Hello,

We build machine-tending cells and sell them from a catalogue to small machine shops and training workshops. We need our own six-axis industrial arm to lift parts from a table and load them into a lathe or mill. Plan for 300 arms a year.

It must carry 5 kg at 900 mm reach, measured from the base's axis to the wrist. The load's centre of mass lies up to 80 mm ahead of the tool face and 50 mm off its axis. We want at least 300 degrees of turn at the base, 180 degrees a second on the three main axes, and parts put back within 0.1 mm. The forearm has to pass a 180 mm wide door.

Two people lift the arm onto our stand, so keep it under 45 kg. The stand has four M10 threads on a 175 mm square. The base, with its connector, must fit a top of 350 by 250 mm. Tools follow ISO 9409-1-31.5-4-M5.

Our cabinet runs on single-phase 220 V and can supply 1,200 W on average. It connects through one size 16B rectangular connector, with fixings on 103 by 32 mm. Grippers need twelve signal wires and two 4 mm air lines at the forearm. No lead may hang outside, where doors and chips catch it. Protection is IP40, indoors.

If power fails, the arm must hold its load. If the control loses a main axis at full speed, the arm must catch it without breaking. Customers must be able to replace leads with hand tools.

We are a machining and assembly shop, and we buy in motors and gearing. We can pay for metal moulds or dies for six pieces at most, none over 400 mm long.

Regards,
Product manager, machine-tending cells

# The design

## What 5 kg at 900 mm asks of each joint

I set 430 mm from shoulder to elbow, a 40 mm elbow offset, 445 mm on to the wrist, and the shoulder axis 40 mm ahead of the base axis. Reach is 40 + 430 + √(445² + 40²) = 917 mm. The tool face lies 82 mm beyond the wrist.

Stretched level, the payload alone asks 5 × 9.81 × (0.877 + 0.162) = 51 N m of J2. With the links I estimate 130 N m. J1 carries no gravity torque, but it must start and stop about 15 kg m², rotor included.

## Where the motors and leads can go

| Choice | Taken | Alternative, and why it loses |
|---|---|---|
| J2, J3, J5 | Reducer on one side, hollow bearing stub on the other; leads cross through the stub | One-sided joint: leads must share the reducer's bore, so J2's motor could no longer drive it directly |
| J1 motor | Upright beside the axis, belt to a hollow reducer | Motor on the axis: blocks the leads' straight path up through the joint |
| J5 motor | In the forearm, 120 mm behind the joint, by belt | Motor on the joint: 35 + 23 + 106 mm on one side and 52 on the other is 216 mm, too wide for the 180 mm door |
| Gearing | Strain wave | Planetary: 3 arcminutes of backlash is 0.8 mm at 917 mm, against 0.1 wanted |
| Links | Sand castings | Milled from solid: the upper arm needs a block of 570 × 180 × 146 mm, 40 kg. Metal-mould casting: it is over 400 mm long |

The upper arm sits between two shoulder cheeks and forks at its top round the elbow. The forearm forks again round the wrist. J3's motor lies across the upper arm, 202.5 mm below its joint.

## Torque, axis by axis

| Axis | Needed, N m | Motor and reduction | Rated / peak, N m | Top speed, °/s |
|---|---|---|---|---|
| J1 | acceleration only | 750 W, 100:1 with belt | 118 / 200 | 200 |
| J2 | 130 | 750 W, direct, 100:1 | 137 / 330 | 220 |
| J3 | 48 | 400 W, 1:1 belt, 100:1 | 67 / 150 | 280 |
| J4 | 9 | 100 W, 2:1 belt, 50:1 | 16 / 35 | 360 |
| J5 | 9 | 150 W, 1:1 belt, 100:1 | 16 / 35 | 360 |
| J6 | 5 × 9.81 × 0.05 = 2.5 | 50 W, direct, 80:1 | 5.4 / 16 | 450 |

J1 reaches full speed in 15 × 3.49 / 200 = 0.26 s. Every motor has a spring-applied brake and an absolute encoder. Each reducer's crossed roller bearing carries the next link; J1's bears 580 N m of tilt.

The J4 and J5 reducers are bare units. Their belts therefore pull on added bearings, not on the wave generators.

At the upper arm's waist, taken as a box of 107 × 124 mm with 5 mm walls, J2's peak gives 330,000 / 74,500 = 4.4 MPa, and a blow on its stop 1,600,000 / 74,500 = 21 MPa. The prongs, with their windows, are still to be worked out. The walls are 5 mm for the foundry.

## Catching a runaway axis

At its full 200°/s the stretched arm on J1 holds ½ × 15 × 3.49² = 91 J. A buffer that takes this at 5.4 kN squeezes about 34 mm. Fixed buffers on both sides of a tooth at 85 mm radius would leave 298 degrees of turn at best, with no room for the squeezed urethane itself. So the tooth belongs to a dog that slides in a curved track against either of two urethane bumpers. The shoulder's pin then meets it at 172 degrees each way, outside a working range of ±170.

J2 meets urethane blocks on the shoulder. J3 has a urethane ring on a hardened post. J4 to J6 rely on the controller's limits.

## Fourteen leads through a joint that turns 340 degrees

The leads are gripped on the J1 axis just above the base's floor. They rise free for 200 mm through an acetal sleeve and arch under the shoulder's lid. Over 310 mm of loose length they twist by 170 / 0.31 = 550 degrees a metre. J4's 190 degrees each way, over about 300 mm, make 190 / 0.3 = 630. I specify leads rated for 720.

Across J2 they run in two braided jackets over an acetal liner. J3's stub and J4's hollow reducer take them on to the forearm. The wrist has its own pigtail, coiled under a forearm cover. Air and signals end at two fittings and a 12-pole socket on the forearm.

## Materials and processes at 300 a year

| Pieces | Material | Process, and what it asks |
|---|---|---|
| Seven link castings | aluminium A356 | Sand cast, milled: 1° draft, 2 mm stock on machined faces |
| Seven covers from five moulds | ABS | Injection moulded, 2.5 mm walls; the longest is 323 mm |
| Lid, bottom plate | aluminium 5052-H32 | Laser cut |
| Connector plate, saddles, harness plates, brackets, bearing retainer | steel DC01 | Laser cut, bent where needed |
| J1 stop keeper | steel S355 | Laser cut |
| Stubs, cap, J4 and J5 input covers, J6 adapter, pulleys, motor plates | aluminium 6061-T6 | Turned or milled |
| Tool flange, J5 input shaft | steel C45 | Turned, then milled |
| J1 dog, J3 stop | steel 42CrMo4 | Milled, hardened |
| Cable sleeves | acetal | Turned |
| J1 and J2 buffers | TPU | Milled from plate or block |
| Encoder junction board | FR4 | Etched, placed |

The upper arm and forearm covers are symmetrical, so one mould of each serves both sides. That keeps the count at five. Motors, reducers, bearings, belts, seals, connectors and screws are bought.

## Building it, and opening it again

1. Fit J1's reducer, stop and motor in the base, then bolt on the shoulder.
2. Set the upper arm between the cheeks; fit J2's reducer, motor and stub.
3. Add the elbow, then the forearm with J4's reducer, then the wrist.
4. Draw the tested harness through, fit J3's motor, plug in and close the grips.
5. Fit the connector plate and the covers. Before the shoulder covers go on, set their brackets with a 3 mm gauge above the base's rim.

The harness plates are slotted and the grommets split, so plugged leads go in from the side. Motors slide 3 mm in slots to tension their belts. The connector plate comes 120 mm off the base with its leads attached.

## Verdict against the brief

| Target | Verdict |
|---|---|
| 5 kg at 900 mm | Reach met, 917 mm. Load to be tested: J2 has only about 5% in hand by estimate, and none if the arm comes out at 40 kg. Over 137 N m, it needs lighter links or a larger reducer |
| Load offset 80 and 50 mm | Met; J4 to J6 need about half their rating |
| 300° at the base | Met, 340° |
| 180°/s on main axes | Met; J1 is the slowest, at 200 |
| 0.1 mm | To be tested |
| 180 mm door | Met: 156 mm over the covers with the forearm square to the door, and 2 × √(78² + 40²) = 175 mm at most, with J4 turned about 27 degrees. Square edges would make that 182, so the forearm covers have bevelled long edges and deep-set screws. Inside, the bevels begin 69 mm from the forearm's middle, just beyond the pigtail's 68, and clear J5's pulleys by 11 mm |
| Under 45 kg | Estimates run from 35 to 40 kg; to be weighed |
| 350 × 250 mm top | Met, 290 × 210 mm with connector and levers; the cabinet's plug needs more room behind |
| Stand, tool and connector patterns | Met: 175 mm square; four M5 on 31.5 mm, with a 40 mm spigot; 103 × 32 mm |
| 220 V, 1,200 W average | Voltage met. Installed motors total 2,200 W, so the cabinet must limit the cycle; draw to be tested |
| Wires and air, nothing outside | Met: 12 poles and two 4 mm fittings; the arm's own leads all run inside |
| IP40 | The J1 seam keeps out a 1 mm probe, which a 2 mm gap would admit to the stop track: the base's rim leaves 0.4 mm under the casting and about 0.85 under the shoulder covers, whose feet slope up and are rounded. The covers' brackets have 0.25 mm of play up or down on their screws, which could open that to 1.1, so they are set to a gauge above the rim. The rest is to be tested |
| Holds load without power | Brakes on all axes; J2's must hold 130 / 100 = 1.3 N m at the motor. Their rating isn't in the model yet; holding torque to be tested |
| Catches main axes | Not shown yet. J1 at its limit of 200°/s with its motor cut off is to be tested; J2 and J3 need changes or sums first, see below |
| Leads replaced with hand tools | Plugs, slots and split grommets allow it; to be tried on the first arm |
| Six moulds, none over 400 mm | Met: five, the longest piece 323 mm |
| 300 a year | Processes chosen for it; not costed |

Weak spots, all still open:

- **J1 stop:** the urethane fills its track after about 38 mm. At 250°/s a blow would want 42 and end hard, so J1's drive is set to hold it to 200°/s, which brings the squeeze down to 42 × 200 / 250 = 34 mm and makes long swings a little slower. It must also be set to cut the motor off as soon as the axis strays: still pushing with 200 N m, the motor would add 200 × 0.034 / 0.085 = 80 J to the arm's ½ × 15 × 3.49² = 91 J, and the track would fill again. From full speed it has 15 × 0.45 / 200 = 0.03 s for that, before the arm is fast enough to fill the track. Both settings go into the cabinet's drive before the arm first runs.
- **J2 stop:** a full-speed strike tilts the J1 bearing with 13 kN × 0.122 m = 1.6 kN m. That is over its running rating, though I estimate it at under half the static one, which the maker must confirm. The rear block can give 18 mm. The arm's 110 J take 17, but its weight and a motor still pushing add (130 + 330) × 0.017 / 0.122 = 64 J: that makes over 21 mm, and the arm hits the casting. With the motor cut off it is still about 18.5. So J2 needs J1's cut-off, and a taller block or a lower top speed.
- **J3 stop:** about 19 kN may mark the support bearing and the stop's pocket. Inspect both after a strike. It also bends the post's root with 19,000 × 11 / 269 = 780 MPa, notch not counted: the post's hardness, root radius and screws must be worked out before release.
- **J1 and J4 leads:** if the straight 200 mm took all the twist, it would be 850 degrees a metre, over the rating, and J4's is much the same. This needs a life test, and more free length if leads fail.
- **J4 belt:** it passes 1.8 mm over the screw heads of the input cover, and 1 mm if it runs against its flange. Check this on the first arm.
- **Wrist pigtail:** the boss of the forearm cover's end screw, set as deep as the others, stands about 4 mm from it. Try J5's whole range under a printed cover on the first arm, before the mould is cut.

design.py (build123d, millimetres) builds the pieces and their assembly, and ends with product, the parts list, where each made piece names the folder of its shop programs. Its other words: bodies: what moves as one, the first standing still; joins: how the copies of a body hold; joints: a tree, each at 0 in the pose drawn; couples: gears, screws, belts and cables; cables: drawn only; order: each copy with the way it comes from, and how far; show: about six seconds of the product at work; stands: false if it is held, hung or bolted down; mounted: what a wall, door or bench holds; part_of: the larger machine; yearly: how many are made in a year; spec: the ratings, loads, sizes and flows of such a product; drives: what moves each axis; tools: tool points with their payload. Part 1 of 5:

FILE: design.py
"""Six-axis industrial arm, 5 kg at 900 mm: cast aluminium links, servo motors with brakes, strain wave reducers."""
import functools
import math
from collections import namedtuple

from build123d import *


# ---------------------------------------------------------------- axes and pose
J2_X, J2_Z = 40, 390
UPPER_ARM, ELBOW_OFFSET, FOREARM, FLANGE_X = 430, 40, 445, 82
LEAN, PITCH = 31.5, 1  # upper arm back from upright, forearm up from level

WORLD = Location()  # on J1, under the foot
STAND = Pos(0, 0, 10)  # the top of the stand, into which the floor bolts reach 10 deep
ARM = Pos(J2_X, 0, J2_Z) * Rot(0, -LEAN, 0)  # on J2, z along the upper arm
ELBOW = ARM * Pos(0, 0, UPPER_ARM) * Rot(0, LEAN - PITCH, 0)  # on J3, x forward
FORE = ELBOW * Pos(0, 0, ELBOW_OFFSET)  # x along J4
WRIST = FORE * Pos(FOREARM, 0, 0)  # at the wrist centre

# ---------------------------------------------------------------- shop sizes
DRAFT, STOCK, WALL, COVER_WALL = 1, 2, 5, 2.5
SLOPE = math.tan(math.radians(DRAFT))
PLAY, LEAD_IN, EDGE_BREAK = 0.03, 0.5, 0.4  # off every pilot's diameter; chamfer of every seat, and of milled edges that a hand meets
COARSE = {3: 0.5, 4: 0.7, 5: 0.8, 6: 1, 8: 1.25, 10: 1.5}
CLEARANCE = {3: 3.4, 4: 4.5, 5: 5.5, 6: 6.6, 10: 11}
WIDE_CLEARANCE = {3: 3.6}  # ISO 273 coarse, where the shrinkage of a long moulding scatters its holes
CAP_HEAD = {3: (5.5, 2.5), 4: (7, 3), 5: (8.5, 4), 6: (10, 5), 8: (13, 6), 10: (16, 8)}  # ISO 4762: across, key
BUTTON_HEAD = {3: (5.7, 1.65, 2), 4: (7.6, 2.2, 2.5), 5: (9.5, 2.75, 3)}  # ISO 7380: across, high, key
WASHER = {3: (3.2, 7, 0.5), 4: (4.3, 9, 0.8), 5: (5.3, 10, 1), 10: (10.5, 20, 2)}  # ISO 7089: bore, across, thickness
GATE_RELIEF = (9, 0.7)  # breadth and depth of the pocket in a casting that takes the vestige of its cover's gate
MARK = (3, 1.5)  # width and depth of the zero marks: one on each side of a joint, in line when the joint stands at its zero

# ---------------------------------------------------------------- bought units
Bolts = namedtuple("Bolts", "circle count m")
# front: output face to the flange; feed: how the wave generator is driven; hub: its diameter, and how far it stands out behind
Reducer = namedtuple("Reducer", "size od pilot front flange length bolts ring out spigot pin hollow feed hub")
RED_1 = Reducer(32, 142, 116, 16, 12, 52, Bolts(132, 12, 6), 104, Bolts(88, 8, 6), 60, 5, 36, "hollow", (52, 2.5))
RED_2 = Reducer(32, 142, 118, 24, 14, 44, Bolts(132, 12, 6), 110, Bolts(96, 12, 6), 70, 5, 36, "bore", (19, 0))
RED_3 = Reducer(25, 110, 88, 23, 10, 41, Bolts(102, 8, 5), 78, Bolts(64, 8, 5), 48, 4, 0, "shaft", (14, 13.5))
# J4 and J5 are flat cup units with a large output bearing, sold bare: open behind, with no bearings and no seals on the input
RED_4 = Reducer(20, 90, 72, 7, 9, 27, Bolts(83, 12, 3), 66, Bolts(54, 8, 4), 40, 3, 23, "bare", (38, -3))
RED_5 = Reducer(17, 80, 62, 7, 8, 23, Bolts(73, 8, 3), 54, Bolts(44, 8, 4), 32, 3, 19, "bare", (32, -5))
LARGE_ROLLER = {RED_4: 4, RED_5: 3.5}
RED_6 = Reducer(14, 70, 40, 3, 15, 20, Bolts(64, 8, 3), 54, Bolts(47, 6, 3), 24, 3, 11, "bore", (8, 0))
SPIGOT_H, DOWEL_IN, END_WALL, TAIL_PILOT = 2.5, 5, 5, 14
# A diamond pin clocks each of the three large reducers, and the fork on its neck. It takes up 0.07 of error in the distance to the pilot or the round dowel.
DIAMOND_AXES, DIAMOND_SHANK, DIAMOND_HEAD, DIAMOND_PRESS, DIAMOND_LAND, DIAMOND_FLANK = (1, 2, 3), 5.5, 4.5, 0.02, 1, 30
CAP_PILOT, CAP_SCREWS = (84, 4), 110  # the J2 reducer is open behind, and takes a cap
# Bore and cord of the rings that shut the grease in: under the J2 cap, and between reducer and motor pilot on J2 and J6 (squeezed 23, 17 and 22%)
O_RING = {"J2 cap O-ring": (98, 1.5), "J2 motor O-ring": (58, 6), "J6 motor O-ring": (21, 4.5)}

# frames 80, 60 and 40 with their standard pilots, bolt circles and shafts; brake and encoder: diameter, length
Plug = namedtuple("Plug", "width thick behind")  # behind: its socket's place behind the stator
MAIN_PLUG, POWER_PLUG, SIGNAL_PLUG = Plug(20, 12, 7), Plug(12, 8, 6), Plug(10, 6, 19)
SOCKET_H, PLUG_IN, PLUG_OUT, LATCH = 5, 4, 8, 0.5
Motor = namedtuple("Motor", "frame corner pilot circle m flange stator brake encoder shaft plug")
MOTOR_750 = Motor(80, 10, 70, 90, 6, 7, 60, (68, 26), (44, 32), (19, 35), MAIN_PLUG)
MOTOR_400 = Motor(60, 6, 50, 70, 5, 6, 62, (54, 26), (44, 22), (14, 30), MAIN_PLUG)
MOTOR_100 = Motor(40, 3, 30, 46, 4, 5, 52, (36, 24), (34, 19), (8, 25), POWER_PLUG)
MOTOR_150, MOTOR_50 = MOTOR_100._replace(stator=63), MOTOR_100._replace(stator=39)
KEY = {19: (6, 2.5), 14: (5, 2)}  # DIN 6885: width, height over the shaft
SHAFT_FLAT = 0.5  # on the 8 mm shafts
SHAFT_TAP = {19: (6, 14), 14: (5, 12), 8: (3, 8)}  # in each shaft's end: thread, depth

# The reducer locates each link along its axis. The bearing opposite floats on a wave washer, which lies on a ledge in a gap behind its outer ring.
Bearing = namedtuple("Bearing", "bore od width ledge gap strip free")
BEARING_2, BEARING_3, BEARING_5 = Bearing(100, 116, 8, 2.5, 2, 0.8, 3.5), Bearing(65, 85, 10, 2.5, 2, 0.6, 3.2), Bearing(45, 58, 7, 2, 1.5, 0.4, 2.3)
# The belts of J4 and J5 pull on bearings in a cover behind the reducer, and not on the wave generator. J4's hollow pulley runs in one double-row bearing;
# no lead passes J5, which has a solid shaft in two small ones, the second in the reducer's output.
Input = namedtuple("Input", "bearing cover thick screws")  # the cover's diameter and thickness, and its bolt circle
INPUT_SIDE = {RED_4: Input(Bearing(35, 47, 10, 2, 0, 0, 0), 70, 7, 62), RED_5: Input(Bearing(8, 16, 5, 1.5, 0, 0, 0), 62, 6, 53)}
INPUT_PULLEY = {RED_4: 12.5, RED_5: 11.5}  # the pulley lies so far behind the wave generator's hub; J4's belt passes over the heads of its cover's screws
INPUT_FLANGE, COVER_PILOT, LIP_T = 2.5, 2, 1
INPUT_PRESS = 0.006  # the k5 journals of the input bearings, over their bores
# J4's grease is shut in by that sealed bearing, and by a shaft seal in the reducer's output, which runs on the pulley's nose. The seats of both covers and of the pulley get liquid gasket.
Seal = namedtuple("Seal", "bore od width ledge")
INPUT_SEAL, SEAL_LEAD, HARD_COAT = Seal(RED_4.hollow, 30, 4, 2), (0.4, 1.2), 0.05  # the nose's lead-in, deep and long, and what anodising adds to its diameter
SEAL_BACK = SPIGOT_H - LEAD_IN  # over the output face; the nose ends there too
STUB_FLANGE, STUB_MOUTH, STUB_PLAY = 5, 3, 0.1  # the stub finds the reducer's axis before its screws are tightened

# Split rubber grommets grip the harness. Each lead lies in a hole of its own, smaller than the lead by BITE.
Grommet = namedtuple("Grommet", "hole wall")
HARNESS_PLATE_T, SADDLE_T, BITE = 3, 1, 0.4
GROMMET_BASE, GROMMET_ELBOW, GROMMET_FORK, GROMMET_WRIST = Grommet(32, HARNESS_PLATE_T), Grommet(26, HARNESS_PLATE_T), Grommet(24, 9), Grommet(12, SADDLE_T)
PLATE_SLOT, WRIST_SLOT = 9, 4.5  # the harness plates and the wrist saddle are open, and take the leads one by one from the side
GROMMET_ARM, GUIDE_BORE, GUIDE_Y = Grommet(40, WALL), 34, 30  # this one only guides, in a web of the upper arm
EARTH_M, LUG_T, LUG_BARREL = 4, 0.8, (4.6, 7, 13)  # the barrel's diameter, and its ends from the screw
# Beyond the upper arm's saddle the leads lie in three rows, ROW apart: diameter, place across the bundle, row. They are listed in the order in which they leave it.
LEADS = {"J2 power": (5, None, None), "J2 encoder": (3, None, None), "J3 power": (5, None, None), "J3 encoder": (3, None, None), "J4 power": (3.5, 7.5, 1), "J4 encoder": (3, -7.5, 1),
         "earth in": (2.5, 0, 1), "J5 power": (3.5, 3.5, 1), "J5 encoder": (3, -3.5, 1), "J6 power": (3.5, 3.5, -1), "J6 encoder": (3, -3.5, -1), "earth": (2.5, 0, -1),
         "user": (4, 0, 0), "air 1": (4, -5, 0), "air 2": (4, 5, 0)}
ROW = 4.4
# Up to that saddle they lie in two rounds, power and signal, which cross J2 in braided jackets: the round's side, and the lead's angle in it (None: in its middle).
# An earth wire that begins or ends at a saddle lies between the two.
JACKET, JACKET_BORE, JACKET_AT = 13.5, 12, 7
ROUNDS = {"J2 power": (1, 20), "J6 power": (1, 88), "J5 power": (1, 137), "J4 power": (1, 186), "earth in": (1, 225), "J3 power": (1, 287), "J2 encoder": (-1, 180),
          "J3 encoder": (-1, 225), "air 1": (-1, 277), "user": (-1, 339), "air 2": (-1, 41), "J5 encoder": (-1, 93), "J4 encoder": (-1, 135), "J6 encoder": (-1, None)}

# HTD belts. under: the pitch line's height over the pulley's tips; then the groove: radius of its bottom, depth, flare of its flanks, radius of its tips
Belt = namedtuple("Belt", "pitch width under back groove depth flare corner face flange")
HTD5, HTD3 = Belt(5, 9, 0.57, 1.7, 1.6, 2.16, 6, 0.48, 11, 1.5), Belt(3, 6, 0.38, 1.2, 0.95, 1.28, 9, 0.26, 7.5, 1.2)
Stage = namedtuple("Stage", "belt motor_teeth reducer_teeth centres")
STAGE_1, STAGE_3 = Stage(HTD5, 32, 40, 64.7), Stage(HTD5, 32, 32, 202.5)  # belts of 310 and 565
STAGE_4, STAGE_5 = Stage(HTD3, 24, 48, 58.9), Stage(HTD3, 48, 48, 120)  # belts of 228 and 384
HUB_RECESS, PULLEY_M, HUB_TAP = 1.5, 3, 10

# motor plates: length along the belt, width, thickness, corner, slots (along, across), their screws
Plate = namedtuple("Plate", "length width thick corner slots m")
PLATE_1 = Plate(86, 110, 8, 8, ((11, 48), (36, 48)), 5)
PLATE_3 = Plate(87, 85, 8, 40, ((-9, 38), (9, 38)), 4)
PLATE_4 = Plate(46, 65, 6, 5, ((-10, 27), (10, 27)), 4)  # J4 and J5
TENSION = 3  # travel in the slots

# ---------------------------------------------------------------- base
BASE_R, BASE_H, BASE_WALL = 100, 207.6, 5  # the rim stands 0.4 under the shoulder, which keeps a 1 mm probe out
FOOT, FOOT_H, FOOT_R, FOOT_HOLES, RELIEF_W, RELIEF = 210, 15, 16, 175, 134, 4
BOX_X, BOX_W, BOX_H, BOX_BLEND = -131, 130, 186, 6
REAR_WINDOW, REAR_PLATE_T, BOTTOM_PLATE_T = (106, 150), 4, 1.5
REAR_MID = (RELIEF + BOX_H) / 2
CONNECTOR_Y, AIR_PORTS, IO_PORT = 30, ((-18, 148), (-44, 148)), (-36, 107)
HAN_FLANGE, HAN_HOLES, HAN_CUTOUT, HAN_H = (43, 113, 4), (32, 103), (35, 82), 29  # size 16B bulkhead housing
AIR_M, IO_M, PORT_PITCH, PORT_L = 8, 12, 1, 10
IO_PLUG, IO_PLUG_M, IO_PLUG_IN = (10, 14), 8, 5  # behind each user socket
BOARD, BOARD_AT, BOARD_HOLES, STANDOFF_FLATS, STANDOFF_H = (54, 72, 1.6), (-22, 60), (46, 64), 5, 5
BOARD_PLUG_X, BOARD_PLUG_PITCH, BOARD_HOST = -18, 9, (21, -14)
CELL_X, CELL_PINS, CELL_PEGS = 3, 52, (12, 46.5)  # the AA holder
J1_Z = 208  # output face
DECK_Z, DECK_T = J1_Z - RED_1.front - RED_1.flange, 12
J1_MOTOR_Z = 129
# J1 stop, 172 degrees each way: a pin in the shoulder meets the tooth of a dog, which slides along a milled track round the reducer, under a keeper,
# against one of two bumpers of 60 Shore D urethane (90 MPa). The stretched arm and the rotor bring 91 J at full speed: 34 mm of squeeze, and 5.4 kN.
STOP_R, STOP_PIN, STOP_DEPTH, STOP_PRESS = 85, (12, 40), 30, 0.02  # the m6 pin is so much over its size, and its hole is reamed so much under
TRACK_R, TRACK_W, TRACK_Z, TRACK_TURN, TRACK_LUG = 83.5, 23, DECK_Z - 5, 106, 22  # the lug beyond each end is in degrees too
DOG_TURN, DOG_PLAY, DOG_CORNER, DOG_ROOT = 30, 0.3, 2, 1
DOG_H = DECK_Z + RED_1.flange - TRACK_Z - DOG_PLAY
DOG_TOOTH, TOOTH_R = (13, 12, 31.5), 86
BUMPER_W, BUMPER_H, BUMPER_HEADS = 13, DOG_H + DOG_PLAY, (13, 10)  # its width between its heads, and their degrees
KEEPER_R, KEEPER_T, KEEPER_TURN, KEEPER_NOTCH = (59, 92), 4, 113, (78, 36)  # the notch leaves the tooth its way: radius, degrees
BASE_POSTS = (68, 22)  # of the harness plate
HARNESS_WEB_X, HARNESS_DROP = 42, 108  # that plate is cranked down, which leaves the leads 200 of free length along J1

# ---------------------------------------------------------------- shoulder
CHEEK_IN, CHEEK_OUT, CHEEK_HALF, CHEEK_R = 66, 78, 73, 77
CHEEK_KNEE, CHEEK_NECK = 335, 305
SHOULDER_COVER_Y, SHOULDER_STEP, STEP_Z, COVER_EDGE = 106, 6, (305, 332), 6.5
DOME_Z, LID_Z, DOME_R = 236, 262, 74.5
FLOOR_Z = 218
RIDGE_X, RIDGE_Z = (-70, -55), 289
LID_D, LID_T, LID_OPENING, LID_SCREWS = 108, 2, 84, 98
# J2 stops: the arm meets a block of 95 Shore A urethane (50 MPa) 101 degrees back and 136 forward, and has 18 mm or more of squeeze before it meets the casting.
# The stretched arm and the rotor bring 110 J at full speed: 17 mm, and 13 kN. That tilts the J1 bearing with 1.6 kN m, under half of its static rating.
STOP_BLOCK, STOP_X, STOP_Z = (44, 42, 16), -62, 265  # width, height, thickness; its back and its seat
STOP_SCREW_H, STOP_GIVE, STOP_GRIP = 14, 6, 9  # its screw stands in a slot, so that the block sinks past it
STOP_PAD, PAD_HOLES, PAD_SEAT, PAD_POCKET = (40, 18, 40), 26, 4, (53, 25, 24)  # the pocket leaves it room to swell
FRONT_LEAN, FRONT_REACH, FRONT_CLEAR = 136, 122, 9  # the front pad's angle and lever, and the degrees that the turret leaves free beyond it
CAP_T, BRIDGE_T, LINER_T, LINER_FLANGE = 3, 3, 2, 110
BRIDGE_W, BRIDGE_HOLES = 112, 134  # its legs stand outside the liner's flange, 12 clear of the circle that the harness sweeps
ANGLE, ANGLE_T, ANGLE_HOLES = (130, 20, 15.5), 3, (100, 120)
SADDLE, SADDLE_HOLES, PAD_PRESS = (32, 17, 12), 46, 0.4  # inside width, inside height, breadth
Sleeve = namedtuple("Sleeve", "od bore length flange thick circle")
SLEEVE_1, SLEEVE_4 = Sleeve(32, 28, 77, 54, 4, 44), Sleeve(20, 17, 55, 37, 3, 29)

# ---------------------------------------------------------------- upper arm
ARM_HALF, ARM_R, ARM_SIDE, ARM_FLARE, ARM_WAIST = 64, 73, 62, 74, (53.5, 175)
J2_Y, ARM_WALL = CHEEK_OUT - RED_2.front, 10  # the J2 reducer's output face, sunk in the arm's side, and the wall behind it
ARM_RIB = (134, 12, 36)  # where the J2 stops strike: height, breadth, and half the room left between the two
J2_MARK = (86, 6)  # height and length of the two dashes
PRONG_IN, PRONG_SEAT, PRONG_OUT, ARM_COVER_Y = 60, 70, 90, 106
PRONG_R, PRONG_END_R, PRONG_END_Z, CREST_Z = 67, 52, 226, 292
SCREW_EDGE = 4.5
J3_MOTOR_Z = UPPER_ARM - STAGE_3.centres
EXTENSION_AT, EXTENSION_L, EXTENSION_EAR = (40.5, 278), 18, (10, 2.5)  # the sockets of the J2 motor's extension leads

# ---------------------------------------------------------------- elbow
ELBOW_HALF, ELBOW_SIDE = 58, 57
J3_Y, ELBOW_WALL = PRONG_SEAT - RED_3.front, 8  # the J3 reducer's output face, sunk in the elbow's side, and the wall behind it
ELBOW_REAR, ELBOW_FRONT, ELBOW_NOSE, NOSE_D = -62, 78, 88, 100
ELBOW_TOP, ELBOW_BELLY, ELBOW_REAR_Z = 92, -71, (-62, 89)
ELBOW_COVER, ELBOW_COVER_SCREWS = 38, (100, 121)
ELBOW_MOUNTS = ((-33, 40), (60, 40))  # tapped for the user's brackets, shut by screws
J4_X, J4_WALL, J4_MOTOR_X = 91, 5, 32
HARNESS_X, HARNESS_Y, ELBOW_LUGS = -51, 31.5, (43, (22, 42))  # the harness plate and its screws
# J3 stop: a urethane ring on a hardened steel post meets either edge of the far prong, 2.5 degrees outside the range
POST_R, POST_TURN, POST, POST_ROOT, POST_RING = 96, 25, (14, 20), 0.5, 34
POST_FOOT, POST_CORNER, POST_SCREWS, POST_GRIP, POST_RELIEF = (55, 28, 9), 6, (33, 14, 15), 6, 4  # the screws' distance from the post, and their pitches

# ---------------------------------------------------------------- forearm and wrist
NECK = ((J4_X, 88, 86, 26), (132, 94, 90, 20), (174, 104, 97, 11))  # x, width, height, corner
NECK_END, NECK_WALL, NECK_SCREWS, NECK_DOWELS, FORK_PIN = NECK[-1][0], 8, (86, 78), 86, 5
FORK_IN, FORK_SEAT, FORK_OUT, FORE_COVER_Y = 36.5, 42, 52, 78
FORK_HALF, FORK_R, FORK_CREST, FORE_COVER_X = 50.5, 48, 392, 192
FORE_SCREW_X = (199, 309)
USER_AIR_X, USER_IO_X = (212, 230), 254
J5_MOTOR_X, J5_MOTOR_Y = FOREARM - STAGE_5.centres, 49
PIGTAIL_AT = (318, 31)  # the sockets of the J6 motor's extension leads
CLIP_AT, CLIP_D, CLIP_WALL, CLIP_REACH = (368, 14), 6, 2.5, 12
WRIST_HALF, WRIST_R, WRIST_NOSE_R, WRIST_FACE, WRIST_WALL = 35, 45.5, 36, 50, 6
WRIST_POSTS, WRIST_POST_H, WRIST_SADDLE = 43, 50, (28, 29, 20)  # the harness's grip on the J5 axis
ADAPTER_T, ADAPTER_SPIGOT = 4, (56, 4)
TOOL_T, TOOL_COLLAR, TOOL_GRIP = 10, (56, 4), 2.2  # the screws' heads are sunk in the collar, and leave 6 of the spigot free
TOOL_SPIGOT, TOOL_RECESS, TOOL_CIRCLE, TOOL_M = 40, (20, 4), 31.5, 5  # ISO 9409-1-31.5-4-M5


# ================================================================ places
# A place is a Location on a face, with z pointing out of it: the same one drills a hole and sets its screw.
X, Y, Z = Vector(1, 0, 0), Vector(0, 1, 0), Vector(0, 0, 1)
FLIP = Rot(180, 0, 0)
LOW = (Align.CENTER, Align.CENTER, Align.MIN)
HIGH = (Align.CENTER, Align.CENTER, Align.MAX)


def place(origin, out, along=None):
    return Plane(origin, x_dir=along or (Y if abs(out.X) else X), z_dir=out).location


def up(z):
    return Pos(0, 0, z)


def ring(at, circle, count, start=None):
    first = 180 / count if start is None else start
    return [at * Rot(0, 0, first + 360 * k / count) * Pos(circle / 2, 0, 0) for k in range(count)]


def corners(at, width, height):
    return [at * Pos(i * width / 2, j * height / 2) for i in (-1, 1) for j in (-1, 1)]


def pair(at, width):
    return [at * Pos(i * width / 2, 0) for i in (-1, 1)]


def housing_holes(at, unit):
    return ring(at, unit.bolts.circle, unit.bolts.count)


def output_holes(at, unit):
    """On J2 the motor's corners take the room of every third screw."""
    holes = ring(at, unit.out.circle, unit.out.count)
    return [p for k, p in enumerate(holes) if unit is not RED_2 or k % 3 != 1]


def output_pin(at, unit):
    return [at * Pos(unit.out.circle / 2, 0)]


def hub_holes(at, unit):
    return ring(at, unit.hollow + 2 * PULLEY_M if unit.feed == "bare" else unit.hub[0] - 2 * PULLEY_M, 4)


def input_holes(at, unit):
    return ring(at, INPUT_SIDE[unit].screws, 4)


def motor_holes(at, motor):
    return ring(at, motor.circle, 4)


def slot_places(at, plate):
    return [at * Pos(x, side * y) for x, y in plate.slots for side in (-1, 1)]


def stub_circle(unit):
    return unit.pilot + unit.bolts.m + 7


def stub_flange(unit):
    """Leaves 0.7 of a screw's diameter outside its hole."""
    return math.ceil(stub_circle(unit) + CLEARANCE[unit.bolts.m] + 1.4 * unit.bolts.m)


def stub_holes(at, unit):
    return ring(at, stub_circle(unit), 4)


def dowel_length(unit):
    return 10 if unit.pin > 3 else 8


def touch(point, centre, r, side):
    """Where a line from the point touches the circle."""
    away = Vector(point) - Vector(centre)
    return Vector(centre) + away.normalized().rotate(Axis.Z, side * math.degrees(math.acos(r / away.length))) * r


def arm_front(lean):
    """The upper arm's front over the J2 stop, when the arm leans so far forward; z looks into the arm, and x across it."""
    root = touch(ARM_WAIST, (0, 0), ARM_R, -1)
    return Pos(J2_X, 0, J2_Z) * Rot(0, lean - root.get_angle(X), 0) * place((ARM_R, 0, FRONT_REACH), -X)


# base
J1 = place((0, 0, J1_Z), Z)
DECK = place((0, 0, DECK_Z), Z)
J1_MOTOR = place((-STAGE_1.centres, 0, J1_MOTOR_Z), Z)
J1_PLATE_HOLES = slot_places(J1_MOTOR * up(PLATE_1.thick) * FLIP, PLATE_1)
FOOT_BOLTS = corners(place((0, 0, FOOT_H - 2), Z), FOOT_HOLES, FOOT_HOLES)
UNDERSIDE = place((0, 0, RELIEF), -Z)
BOTTOM_HOLES = corners(WORLD, 84, 180) + [Pos(x, s * 42) for x in (90, BOX_X + 4) for s in (-1, 1)]
EARTH = place((30, 62, J1_MOTOR_Z + PLATE_1.thick), -Z)
REAR = place((BOX_X, 0, REAR_MID), -X, -Y)  # x to the near side, y up
REAR_HOLES = corners(WORLD, BOX_W - 12, BOX_H - RELIEF - 12)
HAN = Pos(-CONNECTOR_Y, 0)
AIR_HOLES = [Pos(-y, z - REAR_MID) for y, z in AIR_PORTS]
IO_HOLE = Pos(-IO_PORT[0], IO_PORT[1] - REAR_MID)
STANDOFF_HOLES = corners(Pos(-BOARD_AT[0], BOARD_AT[1] - REAR_MID), *BOARD_HOLES)
BOARD_PLACE = place((BOX_X + STANDOFF_H, *BOARD_AT), X)
TRACK = up(TRACK_Z)
BUMPER_TURN = (TRACK_TURN + math.degrees(DOG_PLAY / TRACK_R) - DOG_TURN) / 2  # half of it, up to the middle of its round end
BUMPERS = [TRACK * up(BUMPER_H / 2) * side * Rot(0, 0, DOG_TURN + BUMPER_TURN) * up(-BUMPER_H / 2) for side in (FLIP, WORLD)]
KEEPER = DECK * up(RED_1.flange)
KEEPER_HOLES = [p for p in housing_holes(WORLD, RED_1) if p.position.get_angle(X) < KEEPER_TURN]
BASE_HARNESS = place((0, 0, J1_MOTOR_Z + PLATE_1.thick), -Z)
BASE_HARNESS_HOLES = [Pos(BASE_POSTS[0], s * BASE_POSTS[1]) for s in (-1, 1)]
BASE_GRIP = BASE_HARNESS * up(HARNESS_DROP)

# shoulder
FLOOR = place((0, 0, FLOOR_Z), Z)
LID = place((0, 0, LID_Z), Z)
LID_HOLES = ring(WORLD, LID_SCREWS, 4)
CHEEK = {s: place((J2_X, s * CHEEK_OUT, J2_Z), s * Y) for s in (-1, 1)}
CHEEK_FOOT = {s: place((0, s * CHEEK_OUT, J1_Z + COVER_WALL), s * Y, -s * X) for s in (-1, 1)}  # y up
SHOULDER_COVER = {s: CHEEK_FOOT[s] * Pos(0, -J1_Z - COVER_WALL) for s in (-1, 1)}
SHOULDER_COVER_GATE = place((0, J1_Z, 0), Z, -Y)  # a gate's place lies on the outer edge of the cover's rim, with x outward
ANGLE_SCREWS = pair(Pos(0, ANGLE[1] - 6), ANGLE_HOLES[0])
ANGLE_TAPS = pair(Rot(90 - DRAFT, 0, 0) * Pos(0, ANGLE[2] - 4.5), ANGLE_HOLES[1])
SHOULDER_SADDLE = place((0, CHEEK_OUT, 280), Y)
SHOULDER_EARTH = place((-45, CHEEK_OUT, 256), Y, -Z)
SHOULDER_STOP = place((-STOP_R, 0, J1_Z), -Z)
STOP_SEAT = place((STOP_X, 0, STOP_Z + STOP_SCREW_H), -X, -Y)  # on the rear stop's screw, y up
FRONT_STOP = arm_front(FRONT_LEAN) * up(-STOP_PAD[2])

# upper arm
J2 = place((0, -J2_Y, 0), Y)
J2_MOTOR = place((0, ARM_WALL - J2_Y, 0), -Y, -X)
PRONG = {s: place((0, s * PRONG_SEAT, UPPER_ARM), s * Y, Z) for s in (-1, 1)}
ARM_SEAM = {s: place((0, s * PRONG_OUT, 0), s * Y, Z) for s in (-1, 1)}  # x along the arm
ARM_COVER_HOLES = [Pos(z, 0) * Rot(0, 0, a + turn) * Pos(r - SCREW_EDGE, 0) for z, r, a in ((UPPER_ARM, PRONG_R, 0), (PRONG_END_Z, PRONG_END_R, 180)) for turn in (-90, 0, 90)]
ARM_COVER_GATE = place((UPPER_ARM - 20, PRONG_R - 1.3, 0), Z, Y)
J3_MOTOR = place((0, -PRONG_SEAT, J3_MOTOR_Z), -Y, -Z)
ARM_SADDLE = place((0, PRONG_SEAT, 285), Y)
ARM_GUIDE = place((0, GUIDE_Y, ARM_RIB[0] + GROMMET_ARM.wall / 2), -Z)
ARM_EARTH = place((-40, PRONG_SEAT, 373), Y, Z)
EXTENSION_SEAT = {plug: place((s * EXTENSION_AT[0], PRONG_SEAT, EXTENSION_AT[1]), Y, Z) for s, plug in ((-1, MAIN_PLUG), (1, SIGNAL_PLUG))}  # under each socket's mouth
SOCKET_EAR = Pos(-EXTENSION_L - EXTENSION_EAR[0] / 2, 0)
EXTENSION_HOLES = [p * SOCKET_EAR for p in EXTENSION_SEAT.values()]

# elbow
J3 = place((0, -J3_Y, 0), Y)
J4 = place((J4_X, 0, ELBOW_OFFSET), X)
J4_SEAT = J4 * up(-RED_4.front - RED_4.flange)
J4_HOLES = [p for p in housing_holes(J4_SEAT, RED_4) if abs(p.position.Y) < RED_4.pilot / 2]  # the bosses of J3 hide the other four from the driver
J4_MOTOR = place((J4_MOTOR_X, 0, ELBOW_OFFSET - STAGE_4.centres), X, Z)
J4_PLATE_HOLES = slot_places(J4_MOTOR * up(PLATE_4.thick) * FLIP, PLATE_4)
ELBOW_SEAM = place((ELBOW_REAR, 0, sum(ELBOW_REAR_Z) / 2), -X, -Y)
ELBOW_COVER_HOLES = corners(WORLD, *ELBOW_COVER_SCREWS)
ELBOW_COVER_GATE = place((0, (ELBOW_REAR_Z[0] - ELBOW_REAR_Z[1]) / 2 + 0.5, 0), Z, -Y)
ELBOW_HARNESS = place((HARNESS_X, HARNESS_Y, 0), -X)
ELBOW_HARNESS_HOLES = [Pos(ELBOW_LUGS[0] - HARNESS_Y, -z) for z in ELBOW_LUGS[1]]
MOUNT_HOLES = [place((x, s * y, ELBOW_TOP - 1.5), Z) for x, y in ELBOW_MOUNTS for s in (-1, 1)]
ELBOW_EARTH = place((HARNESS_X, -ELBOW_LUGS[0], ELBOW_LUGS[1][-1]), -X, -Y)
POST_SEAT = Rot(0, -POST_TURN, 0) * Pos(POST_R, ELBOW_HALF - POST_FOOT[2], 0) * Rot(0, POST_TURN, 0) * place((0, 0, 0), Y)
POST_HOLES = corners(Pos(-POST_SCREWS[0], 0), *POST_SCREWS[1:])
POST_MIDDLE = Pos((POST[0] - POST_FOOT[0]) / 2 + 1, 0)  # of its foot

# forearm
NECK_ROOT = place((J4_X, 0, 0), X)
NECK_FLOOR = NECK_ROOT * up(NECK_WALL)
FORK_ROOT = place((NECK_END, 0, 0), -X)
FORK_HOLES = corners(FORK_ROOT, *NECK_SCREWS)
FORK_DOWELS = pair(FORK_ROOT, NECK_DOWELS)
TINE = {s: place((FOREARM, s * FORK_SEAT, 0), s * Y) for s in (-1, 1)}
FORE_SEAM = {s: place((0, s * FORK_OUT, 0), s * Y) for s in (-1, 1)}
FORE_COVER_HOLES = [Pos(x, s * (FORK_HALF - 5)) * Rot(0, 0, s * 90) for x in FORE_SCREW_X for s in (-1, 1)] + [Pos(FOREARM + FORK_R - 4, 0)]
FORE_COVER_GATE = place((FOREARM - 100, -FORK_R - 1, 0), Z, -Y)
J5_MOTOR = place((J5_MOTOR_X, -J5_MOTOR_Y, 0), -Y, -X)
USER_AIR = [place((x, 0, FORK_HALF - 1), Z) for x in USER_AIR_X]
USER_IO = place((USER_IO_X, 0, FORK_HALF - 1), Z)
CLIP = place((CLIP_AT[0], FORK_SEAT, CLIP_AT[1]), Y, Z)
FORK_EARTH, PIGTAIL_EARTH = place((282, FORK_SEAT, -16), Y), place((282, FORK_SEAT, -2), Y, -Z)
PIGTAIL_SEAT = {plug: place((PIGTAIL_AT[0], FORK_SEAT, s * PIGTAIL_AT[1]), Y, -X) for s, plug in ((1, POWER_PLUG), (-1, SIGNAL_PLUG))}
PIGTAIL_HOLES = [p * SOCKET_EAR for p in PIGTAIL_SEAT.values()]

# wrist
J5 = place((0, -WRIST_HALF, 0), Y)
NOSE = place((WRIST_FACE, 0, 0), X)
J6_MOTOR = NOSE * up(-ADAPTER_SPIGOT[1])
J6 = place((FLANGE_X - TOOL_T, 0, 0), X, -Z)
WRIST_FLOOR = place((0, WRIST_WALL - WRIST_HALF, 0), Y, Z)
WRIST_GRIP = WRIST_FLOOR * up(WRIST_POST_H)
WRIST_EARTH = WRIST_FLOOR * Rot(0, 0, 135) * Pos(RED_5.out.circle / 2, 0)

# On J2 and J6 a screw draws the wave generator tight against the end of the motor's shaft: that end in the reducer, and the web under the screw
SHAFT_END = {RED_2: (FLIP * up(MOTOR_750.shaft[1] - ARM_WALL), 4), RED_6: (up(J6_MOTOR.position.X + MOTOR_50.shaft[1] - J6.position.X), 1.5)}
STUB_REACH = {BEARING_2: CHEEK_OUT - ARM_HALF, BEARING_3: PRONG_SEAT - ELBOW_HALF, BEARING_5: FORK_SEAT - WRIST_HALF}  # from its flange to its bearing


# ================================================================ features
# Each of these cuts the piece that is being built, and notes the cut for its machining program.
Cut = namedtuple("Cut", "kind name places d depth more")
CUTS = []
POINT = math.tan(math.radians(20)) / 2  # a 140 degree drill's point, per mm of diameter


def turned(section):
    """The solid of a half section [(r, z), ...] about z."""
    return Solid.revolve(Face(Wire.make_polygon([(r, 0, z) for r, z in section])), 360, Axis.Z)


def take(cut, tool):
    with Locations(*cut.places):
        add(tool, mode=Mode.SUBTRACT)
    CUTS.append(cut)


def drilled(name, places, d, depth, point=POINT):
    take(Cut("drill", name, places, d, depth, None), turned([(0, 0), (d / 2, 0), (d / 2, -depth), (0, -depth - point * d)]))


def stepped(d, depth, core, deep):
    return turned([(0, 0), (d / 2, 0), (d / 2, -depth), (core / 2, -depth), (core / 2, -deep), (0, -deep - POINT * core)])


def tapped(name, places, m, depth, pitch=None):
    pitch = pitch or COARSE[m]
    take(Cut("tap", name, places, m, depth, pitch), stepped(m, depth, m - pitch, depth + 2 * pitch))


def reamed(name, places, d, depth):
    take(Cut("ream", name, places, d, depth, None), stepped(d, depth, d - 0.2, depth + 1))


def spot_faced(name, places, d, height):
    """Flat down to the place, from that height."""
    take(Cut("spot", name, places, d, height, None), Solid.make_cylinder(d / 2, height))


def bored(name, at, d, depth, lead=LEAD_IN):
    """An H7 seat with its lead-in."""
    take(Cut("bore", name, [at], d, depth, lead), turned([(0, 0), (d / 2 + lead, 0), (d / 2, -lead), (d / 2, -depth), (0, -depth)]))


def back_faced(name, at, d, through):
    """The hidden side of a wall, reached through its bore."""
    take(Cut("back", name, [at], d, 4, through), turned([(0, 0), (d / 2, 0), (d / 2, -4), (0, -4)]))


def faced(name, at, width, height, stock):
    """An open face: the whole rectangle is cleared."""
    take(Cut("face", name, [at], (width, height), stock, None), Solid.make_box(width, height, stock, Plane((-width / 2, -height / 2, 0))))


def flanked(name, at, width, height, stock):
    """An upright face, cut with the side of a long end mill: it looks along the place's x, and rises from the place."""
    take(Cut("flank", name, [at], width, height, stock), Solid.make_box(stock, width, height, Plane((0, -width / 2, 0))))


def pocketed(name, places, width, height, corner, stock):
    with BuildSketch() as outline:
        RectangleRounded(width, height, corner)
    take(Cut("pocket", name, places, (width, height), stock, corner), Solid.extrude(outline.face(), Z * stock))


def gate_relief(gate):
    """Across the rim on which a cover lies."""
    breadth, depth = GATE_RELIEF
    pocketed("relief for the cover's gate", [gate * Pos(-COVER_WALL / 2, 0, -depth)], breadth + 1, breadth, 3.5, depth)


def arc_slot(r, width, turn):
    """About the origin, so many degrees to either side of x."""
    with BuildSketch() as outline:
        SlotArc(CenterArc((0, 0), r, -turn, 2 * turn), width)
    return outline.sketch


def sector(inner, outer, start, end, corner=0):
    """Part of a ring about the origin, between two angles from x."""
    rays = [X.rotate(Axis.Z, a) for a in (start, (start + end) / 2, end)]
    with BuildSketch() as outline:
        with BuildLine():
            for r in (inner, outer):
                ThreePointArc(*[ray * r for ray in rays])
            for ray in rays[::2]:
                Line(ray * inner, ray * outer)
        make_face()
        if corner:
            fillet(outline.vertices(), corner)
    return outline.sketch


def tracked(name, at, r, width, turn, stock):
    take(Cut("track", name, [at], width, stock, (r, turn)), Solid.extrude(arc_slot(r, width, turn).face(), Z * stock))


def broken(name, at, piece, side=None):
    """Breaks the outer edge of the face on which the place lies: all round, or only on that side."""
    level = piece.faces().filter_by(Plane(at)).filter_by(lambda f: abs(Plane(at).to_local_coords(f.center()).Z) < 0.01)
    edges = level.sort_by(SortBy.AREA)[-1].outer_wire().edges()
    edges = edges.sort_by(Axis((0, 0, 0), side))[-1:] if side else edges
    chamfer(edges, EDGE_BREAK)
    CUTS.append(Cut("edge", name, [at], side, EDGE_BREAK, Wire(edges)))


def marked(name, places, length):
    """A zero mark: a groove from the place along its x."""
    width, depth = MARK
    with BuildSketch(Plane.XY.offset(-depth)) as groove:
        with Locations((length / 2, 0)):
            SlotCenterToCenter(length, width)
    take(Cut("mark", name, places, width, depth, length), Solid.extrude(groove.sketch.face(), Z * (depth + 1)))


def drafted(outline, half, angle=DRAFT):
    """A body that leaves the sand both ways: the outline (x, z) lies on the parting, y = 0."""
    with BuildPart() as body:
        extrude(Plane.XZ * outline, half, taper=angle)
        mirror(about=Plane.XZ)
    return body.part


def panel(x0, x1, y0, y1, corner=0):
    with BuildSketch() as outline:
        with Locations(((x0 + x1) / 2, (y0 + y1) / 2)):
            RectangleRounded(x1 - x0, y1 - y0, corner) if corner else Rectangle(x1 - x0, y1 - y0)
    return outline.sketch


def disc(x, y, r):
    with BuildSketch() as outline:
        with Locations((x, y)):
            Circle(r)
    return outline.sketch


def rounded(points):
    """An outline through (x, y, corner radius)."""
    with BuildSketch() as outline:
        Polygon(*[p[:2] for p in points], align=None)
        for x, y, r in points:
            if r:
                fillet(outline.vertices().sort_by_distance((x, y, 0))[0], r)
    return outline.sketch


def link_outline(x0, r0, x1, r1):
    """Two circles on the x axis and their tangents."""
    sine = (r0 - r1) / (x1 - x0)
    cosine = math.sqrt(1 - sine ** 2)
    a, b = (x0 + r0 * sine, r0 * cosine), (x1 + r1 * sine, r1 * cosine)
    with BuildSketch() as outline:
        with BuildLine():
            ThreePointArc(a, (x0 - r0, 0), (a[0], -a[1]))
            Line((a[0], -a[1]), (b[0], -b[1]))
            ThreePointArc((b[0], -b[1]), (x1 + r1, 0), b)
            Line(b, a)
        make_face()
    return outline.sketch


def core_pin(at, d, length):
    """A round core and its print, d across at the place and tapering outward."""
    return turned([(0, 0), (d / 2, 0), (d / 2 - length * 2 * SLOPE, length), (0, length)]).moved(at)


def side_edges(part):
    """The edges round the two sides that look along y."""
    sides = part.faces().sort_by(Axis.Y)
    return sides[0].edges() + sides[-1].edges()


# ================================================================ castings
# Each has its outside with stock (..._skin), its sand cores with their prints (..._core), and the machined piece.
@functools.cache
def base_skin():
    under, over = -STOCK - 1.5, BASE_H + STOCK + 1.5
    with BuildPart() as foot:
        add(drafted(panel(-FOOT / 2 - 1, FOOT / 2 + 1, under, FOOT_H + FOOT / 2 * SLOPE), FOOT / 2))
        fillet(side_edges(foot).filter_by(Axis.Z), FOOT_R)
    with BuildPart() as box:
        add(drafted(panel(BOX_X - STOCK - 1, -50, under, BOX_H + BOX_W / 2 * SLOPE), BOX_W / 2))
        fillet(side_edges(box).filter_by(Axis.X).group_by(Axis.Z)[-1], 4)
    with BuildPart() as base:
        add(turned([(0, 5), (BASE_R + 3, 5), (BASE_R + 3, FOOT_H + 1), (BASE_R + 1, FOOT_H + 4), (BASE_R, over), (0, over)]))
        add(drafted(panel(-FOOT, FOOT, under, over), FOOT), mode=Mode.INTERSECT)
        add([foot.part, box.part])
        fillet(base.edges(Select.NEW).filter_by(lambda e: 2 * FOOT_H < e.center().Z < BASE_H), BOX_BLEND)
    return base.part


@functools.cache
def base_core():
    r, roof, well = BASE_R - BASE_WALL, DECK_Z - DECK_T, DECK_Z + STOCK
    bore = RED_1.pilot / 2 - STOCK
    with BuildPart() as box:
        extrude(Plane.XZ * panel(BOX_X + 8, -60, -30, BOX_H - BASE_WALL, 4), BOX_W / 2 - BASE_WALL, both=True)
        with Locations(up(roof)):
            Cylinder(BASE_R, 30, align=LOW, mode=Mode.SUBTRACT)
    with BuildPart() as core:
        add(turned([(0, -30), (r, -30), (r, roof - 4), (r - 4, roof), (bore, roof), (bore, well), (r - 2, well), (r, well + 2), (r, BASE_H + 30), (0, BASE_H + 30)]))
        add(box.part)
        add(drafted(panel(BOX_X + 7.5, FOOT, -25, BASE_H + 25), FOOT), mode=Mode.INTERSECT)
        add(drafted(panel(BOX_X - 25, BOX_X + 20, REAR_MID - REAR_WINDOW[1] / 2, REAR_MID + REAR_WINDOW[1] / 2), REAR_WINDOW[0] / 2))
        with Locations(*[p * up(STOCK) for p in J1_PLATE_HOLES + [EARTH] + [BASE_HARNESS * p for p in BASE_HARNESS_HOLES]]):
            Cylinder(7.5, roof - J1_MOTOR_Z, align=HIGH, mode=Mode.SUBTRACT)  # posts of the J1 motor plate, the earth screw and the harness plate
        inner, outer, end = TRACK_R - TRACK_W / 2, TRACK_R + TRACK_W / 2, TRACK_TURN + TRACK_LUG
        extrude(up(roof) * sector(inner - 1, BASE_R, -TRACK_TURN, TRACK_TURN), 3, dir=-Z, mode=Mode.SUBTRACT)  # under the track of the J1 stop
        extrude(up(well) * sector(outer - STOCK, BASE_R, -end, end), BASE_H + STOCK + 1.5 - well, dir=Z, mode=Mode.SUBTRACT)  # its outer wall
        for span in ((-end, -TRACK_TURN), (TRACK_TURN, end)):
            extrude(up(well) * sector(inner + 1.5, BASE_R, *span), DECK_Z + RED_1.flange - STOCK - well, dir=Z, mode=Mode.SUBTRACT)  # the lugs at its ends
        extrude(TRACK * up(STOCK) * arc_slot(TRACK_R, TRACK_W - 2 * STOCK - 0.5, TRACK_TURN), BASE_H - TRACK_Z, dir=Z)
        with Locations(*[Pos(Vector(p.position.X, p.position.Y).normalized() * 8) * p * up(-6) for p in J1_PLATE_HOLES]):
            Cylinder(7, roof - J1_MOTOR_Z - 8, align=HIGH, mode=Mode.SUBTRACT)  # their gussets
    return core.part

def make_base():
    with BuildPart() as base:
        add(base_skin())
        add(base_core(), mode=Mode.SUBTRACT)
        faced("foot", place((-15, 0, 0), -Z), 260, FOOT + 10, 6)
        faced("relief between the pads", UNDERSIDE * Pos(-15, 0), 260, RELIEF_W, RELIEF)
        faced("relief across", UNDERSIDE, RELIEF_W, FOOT + 10, RELIEF)
        spot_faced("seat of the bottom plate", [UNDERSIDE], FOOT - 4, RELIEF)
        tapped("bottom plate", [UNDERSIDE * p for p in BOTTOM_HOLES], 4, 7)
        reamed("floor dowels", [place((FOOT_HOLES / 2 + 8, s * 73, 0), -Z) for s in (-1, 1)], 8, 8)
        spot_faced("posts", J1_PLATE_HOLES + [EARTH] + [BASE_HARNESS * p for p in BASE_HARNESS_HOLES], 17, STOCK + 1)
        tapped("harness plate", [BASE_HARNESS * p for p in BASE_HARNESS_HOLES], 4, 9)
        tapped("earth screw", [EARTH], EARTH_M, 9)
        tapped("motor plate", J1_PLATE_HOLES, PLATE_1.m, 12)
        faced("rim", place((0, 0, BASE_H), Z), 2 * BASE_R + 6, 2 * BASE_R + 6, 4)
        spot_faced("reducer seat", [DECK], RED_1.od + 3, STOCK + 1)
        bored("reducer pilot", DECK, RED_1.pilot, DECK_T + 3)
        tapped("reducer", housing_holes(DECK, RED_1), RED_1.bolts.m, DECK_T + 2.5)
        tracked("track of the stop", TRACK, TRACK_R, TRACK_W, TRACK_TURN, BASE_H - TRACK_Z)
        marked("J1 zero mark", [place((BASE_R + 2, 0, BASE_H), Z, -X)], 5)
        spot_faced("floor bolt seats", FOOT_BOLTS, 22, 5)
        drilled("floor bolts", corners(FLIP, FOOT_HOLES, FOOT_HOLES), CLEARANCE[10], FOOT_H + 1)
        for s in (-1, 1):
            flanked("rear face", place((BOX_X, 0, REAR_MID - 2 - s), s * Z, -X), BOX_W + 4, 98, STOCK + 1.5)
        tapped("connector plate", [REAR * p for p in REAR_HOLES], 4, 10)
    return base.part


def cheek_outline(grow=0.0, bottom=J1_Z):
    """A shoulder cheek as seen from the side."""
    r, half, centre = CHEEK_R + grow, CHEEK_HALF + grow, (J2_X, J2_Z)
    knee = (-half, CHEEK_KNEE + grow / 5)
    neck = (half, J2_Z - math.sqrt(r ** 2 - (half - J2_X) ** 2))
    with BuildSketch() as outline:
        with BuildLine():
            back = touch(knee, centre, r, -1)
            Polyline(back, knee, (-half, bottom - grow), (half, bottom - grow), neck)
            ThreePointArc(neck, (J2_X + r, J2_Z), back)
        make_face()
        fillet(outline.vertices().sort_by_distance((*knee, 0))[0], 120 + grow)
        fillet(outline.vertices().sort_by_distance((*neck, 0))[0], 35 - grow)
    return outline.sketch


def turret_outline(bottom, inset=0.0):
    """Seen from the side: its front slope leaves the arm room to squeeze the stop."""
    slope = arm_front(FRONT_LEAN + FRONT_CLEAR) * up(-inset)
    high, low = [(slope * Pos(0, v)).position for v in (60, -60)][::1 if slope.y_axis.direction.Z > 0 else -1]
    return rounded([(-FOOT, bottom, 0), (low.X, bottom, 0), (low.X, low.Z, 0), (high.X, high.Z, 0), (-FOOT, high.Z, 0)])


def front_pocket():
    with BuildPart() as pocket:
        with BuildSketch(FRONT_STOP):
            RectangleRounded(*PAD_POCKET[:2], 3)
        extrude(amount=PAD_POCKET[2])
    return pocket.part


@functools.cache
def shoulder_body():
    """The turret between the cheeks, with the ridge and the pocket that carry the J2 stops."""
    under = J1_Z - STOCK - 1
    with BuildPart() as body:
        add(turned([(0, under - 5), (BASE_R, under - 5), (BASE_R, DOME_Z), (DOME_R, LID_Z + STOCK), (0, LID_Z + STOCK)]))
        add(drafted(turret_outline(under), CHEEK_OUT + STOCK), mode=Mode.INTERSECT)
        extrude(Plane.XZ * panel(*RIDGE_X, DOME_Z, RIDGE_Z, 3), CHEEK_IN + 1, both=True)
        extrude(Plane.XZ * panel(STOP_X - STOP_BLOCK[2] - 1, STOP_X, DOME_Z, STOP_Z + STOCK, 2), STOP_BLOCK[0] / 2 + 2, both=True)  # seat of the rear stop
        add(front_pocket(), mode=Mode.SUBTRACT)
    return body.part


@functools.cache
def shoulder_gap():
    return drafted(cheek_outline(14, DOME_Z + 8), CHEEK_IN) + front_pocket()


@functools.cache
def shoulder_skin():
    with BuildPart() as skin:
        add(drafted(cheek_outline(CHEEK_OUT * SLOPE, J1_Z - STOCK - 1 + CHEEK_OUT * SLOPE), CHEEK_OUT + STOCK))
        add(shoulder_gap(), mode=Mode.SUBTRACT)
        add(shoulder_body())
    return skin.part


@functools.cache
def shoulder_core():
    r, floor, roof = BASE_R - BASE_WALL, FLOOR_Z + STOCK, LID_Z - WALL
    with BuildPart() as core:
        add(turned([(0, floor), (r - 3, floor), (r, floor + 3), (r, DOME_Z - 2), (DOME_R - 2, roof), (0, roof)]))
        Box(FOOT, 2 * CHEEK_IN - 2, 2 * J2_Z, mode=Mode.INTERSECT)
        add(drafted(turret_outline(J1_Z - 10, WALL), CHEEK_IN), mode=Mode.INTERSECT)
        with Locations(SHOULDER_STOP * Pos(-1, 0)):
            Cylinder(STOP_PIN[0] + 3, LID_Z - J1_Z, align=HIGH, mode=Mode.SUBTRACT)  # boss of the stop pin, which also props the rear stop's seat
        with BuildSketch(FRONT_STOP * up(-9)) as boss:
            RectangleRounded(PAD_POCKET[0] + 2 * WALL, PAD_POCKET[1] + 2 * WALL, 3 + WALL)
        extrude(boss.sketch, STOP_PAD[2], mode=Mode.SUBTRACT)  # round the front stop's pocket
        extrude(up(FLOOR_Z) * panel(RED_1.out.circle / 2 + 3, BASE_R, -PAD_POCKET[0] / 2 - WALL, PAD_POCKET[0] / 2 + WALL), 14, mode=Mode.SUBTRACT)  # and down to the floor
        with Locations(LID):
            Cylinder(LID_OPENING / 2, 20)
        extrude(Plane.XZ.offset(15 - CHEEK_IN) * panel(-21, 21, 227, roof + 1, 8), 45, dir=Y, taper=2)  # harness window
        add([core_pin(CHEEK[s] * up(-15), RED_2.pilot - 2 * STOCK, 30) for s in (-1, 1)])
    return core.part


def dowel_hole(at, unit):
    """Blind, so that the dowel is captive."""
    reamed("output dowel", output_pin(at, unit), unit.pin, dowel_length(unit) - DOWEL_IN + 0.5)


def make_shoulder():
    under = J1 * FLIP
    with BuildPart() as shoulder:
        add(shoulder_skin())
        add(shoulder_core(), mode=Mode.SUBTRACT)
        faced("underside", under, FOOT, 2 * CHEEK_OUT + 14, 5)
        broken("edge of the underside", under, shoulder)
        bored("J1 spigot", under, RED_1.spigot, SPIGOT_H + 0.5)
        bored("cable sleeve", under * up(-SPIGOT_H - 0.5), SLEEVE_1.od, FLOOR_Z - J1_Z)
        drilled("J1 output", output_holes(under, RED_1), CLEARANCE[RED_1.out.m], FLOOR_Z - J1_Z + 3)
        dowel_hole(under, RED_1)
        reamed("stop pin", [SHOULDER_STOP], STOP_PIN[0] - STOP_PRESS, STOP_DEPTH)
        spot_faced("lid seat", [LID], LID_D + 1, STOCK + 1)
        tapped("lid", [LID * p for p in LID_HOLES], 3, 7)
        spot_faced("sleeve seat", [FLOOR], SLEEVE_1.flange + 2, STOCK + 1)
        spot_faced("screw seats", output_holes(FLOOR, RED_1), 12, LID_Z - FLOOR_Z + 1)
        tapped("cable sleeve", ring(FLOOR, SLEEVE_1.circle, 3, 0), 3, 8)
        for s in (-1, 1):
            faced("cheek", place((12, s * CHEEK_OUT, 335), s * Y), 220, 280, STOCK + 1)
            bored("J2 pilot", CHEEK[s], RED_2.pilot, CHEEK_OUT - CHEEK_IN + 1)
            tapped("J2 flange", stub_holes(CHEEK[s], RED_2) if s > 0 else housing_holes(CHEEK[s], RED_2), RED_2.bolts.m, CHEEK_OUT - CHEEK_IN + 2)
            tapped("cover angle", [CHEEK_FOOT[s] * p for p in ANGLE_SCREWS], 4, 8)
            gate_relief(SHOULDER_COVER[s] * SHOULDER_COVER_GATE)
        tapped("cover bridge", pair(CHEEK[1], BRIDGE_HOLES), 4, 9.5)
        tapped("cable saddle", pair(SHOULDER_SADDLE, SADDLE_HOLES), 4, 8)
        tapped("earth screw", [SHOULDER_EARTH], EARTH_M, 8)
        pocketed("stop seat", [place((STOP_X - 10, 0, STOP_Z), Z)], 20, STOP_BLOCK[0] + 12, 5.5, RIDGE_Z - STOP_Z + 1)
        broken("edge of the stop seat", place((STOP_X - 10, 0, STOP_Z), Z), shoulder, -X)
        tapped("stop", [STOP_SEAT], 5, RIDGE_X[1] - STOP_X + 2)
        tapped("front stop", pair(FRONT_STOP, PAD_HOLES), 3, 8)
        marked("J1 zero mark", [place((BASE_R + 2, 0, J1_Z), -Z, -X)], 5)
        marked("J2 zero mark", [place((J2_X, 2 - CHEEK_IN, J2_Z + CHEEK_R), Z, -Y)], 10)
    return shoulder.part


def trunk(inset):
    """The waisted part of the upper arm, whose sides flare toward the prongs."""
    r, waist, top = ARM_R - inset, (ARM_WAIST[0] - inset, ARM_WAIST[1]), CREST_Z - ARM_WAIST[0]
    with BuildSketch() as side:
        with BuildLine():
            low = touch(waist, (0, 0), r, -1)
            ThreePointArc((-low.X, low.Y), (0, -r), low)
            Polyline(low, waist, (waist[0], top))
            RadiusArc((waist[0], top), (-waist[0], top), -waist[0])
            Polyline((-waist[0], top), (-waist[0], waist[1]), (-low.X, low.Y))
        make_face()
        fillet(side.vertices().filter_by(lambda v: abs(v.Y - waist[1]) < 0.01), 500 + inset)
    half = [(ARM_SIDE - inset, -100, 0), (ARM_SIDE - inset, 135, 200), (ARM_FLARE - inset, 200, 100), (ARM_FLARE - inset, 320, 0)]
    with BuildPart() as body:
        add(drafted(side.sketch, ARM_FLARE + 5))
        extrude(Plane.YZ * rounded(half + [(-y, z, r) for y, z, r in half[::-1]]), 100, both=True, mode=Mode.INTERSECT)
        flanks = body.faces().filter_by(lambda f: abs(f.normal_at().Y) > 0.5)
        fillet([e for e in flanks.edges() if sum(e in f.edges() for f in flanks) == 1], 8 - inset * 0.8)
    return body.part


def prong_outline(grow=0.0):
    return link_outline(PRONG_END_Z, PRONG_END_R + grow, UPPER_ARM, PRONG_R + grow)


def side_pocket(outline, floor, depth, screws, boss):
    """The room under a side cover, from its floor outward, less the bosses of the cover's screws."""
    with BuildPart() as pocket:
        extrude(Plane.XY.offset(floor + depth) * outline, depth, dir=-Z, taper=2)
        fillet(pocket.faces().sort_by(Axis.Z)[0].edges(), 2)
        add([core_pin(p * up(floor - 1), 2 * boss + 1.5, depth + 2) for p in screws], mode=Mode.SUBTRACT)
    return pocket.part


def output_recess(at, unit):
    """The cast hollow in which a reducer's nose lies."""
    return core_pin(at * up(-STOCK - 15), unit.pilot + 3 - 2 * STOCK, 15)


@functools.cache
def upper_arm_gap():
    with BuildSketch() as gap:
        with BuildLine():
            ThreePointArc((-64, CREST_Z - 40), (0, CREST_Z), (64, CREST_Z - 40))
            Polyline((64, CREST_Z - 40), (85, CREST_Z - 40), (85, UPPER_ARM + 85), (-85, UPPER_ARM + 85), (-85, CREST_Z - 40), (-64, CREST_Z - 40))
        make_face()
    return drafted(gap.sketch, PRONG_IN)


@functools.cache
def upper_arm_skin():
    floor = PRONG_SEAT + STOCK - PRONG_OUT
    with BuildPart() as skin:
        add(trunk(0))
        add(drafted(prong_outline(PRONG_OUT * SLOPE).rotate(Axis.Z, 90), PRONG_OUT + STOCK))
        add(drafted(disc(0, 0, ARM_R - 8), ARM_HALF + STOCK))
        add(output_recess(J2, RED_2), mode=Mode.SUBTRACT)
        with Locations(*ARM_SEAM.values()):
            add(side_pocket(prong_outline(-WALL + 0.5), floor, STOCK + 1 - floor, ARM_COVER_HOLES, 4.5), mode=Mode.SUBTRACT)
            add(Solid.extrude_taper((up(floor + 1) * FLIP * panel(302, 364, -44, 44, 12)).face(), -Z * 7, 10), mode=Mode.SUBTRACT)
    return skin.part


@functools.cache
def upper_arm_core():
    with BuildSketch() as window:
        add(panel(-33, 33, J3_MOTOR_Z - 33, J3_MOTOR_Z + 33, 8))
        add(panel(-14, 14, J3_MOTOR_Z - 43, J3_MOTOR_Z, 4))
    shoulder = ARM_HALF - BEARING_2.width - BEARING_2.gap - 4
    with BuildPart() as core:
        add(trunk(WALL))
        Box(4 * ARM_R, 2 * PRONG_IN + 4, 2 * UPPER_ARM, mode=Mode.INTERSECT)
        add(core_pin(J2 * FLIP * up(-ARM_WALL - STOCK), 2 * ARM_R - 8, 20), mode=Mode.SUBTRACT)
        add(core_pin(place((0, shoulder, 0), Y), 2 * ARM_R - 4, 30), mode=Mode.SUBTRACT)
        for s in (-1, 1):
            extrude(Plane.XZ * panel(*sorted((s * ARM_RIB[2], s * ARM_R)), ARM_RIB[0] - ARM_RIB[1] / 2, ARM_RIB[0] + ARM_RIB[1] / 2, 4), ARM_FLARE, both=True, mode=Mode.SUBTRACT)
        with BuildSketch(ARM_GUIDE) as web:
            add(panel(-ARM_R, ARM_R, -ARM_FLARE + GUIDE_Y, GROMMET_ARM.hole / 2 + WALL))
            Circle(GROMMET_ARM.hole / 2, mode=Mode.SUBTRACT)
        extrude(web.sketch, GROMMET_ARM.wall, mode=Mode.SUBTRACT)
        add(core_pin(J2 * FLIP * up(-ARM_WALL - 5), RED_2.spigot - 2 * STOCK, 45))
        add(core_pin(place((0, shoulder - 3, 0), Y), BEARING_2.od - 9, 40))
        for s in (-1, 1):
            extrude(Plane.XZ.offset(-s * PRONG_IN) * window.sketch, 25, dir=s * Y, taper=DRAFT)
    return core.part


@functools.cache
def upper_arm_fork_core():
    with BuildPart() as core:
        add(upper_arm_gap())
        add([core_pin(PRONG[s] * up(-13), RED_3.pilot - 2 * STOCK, 28) for s in (-1, 1)])
    return core.part
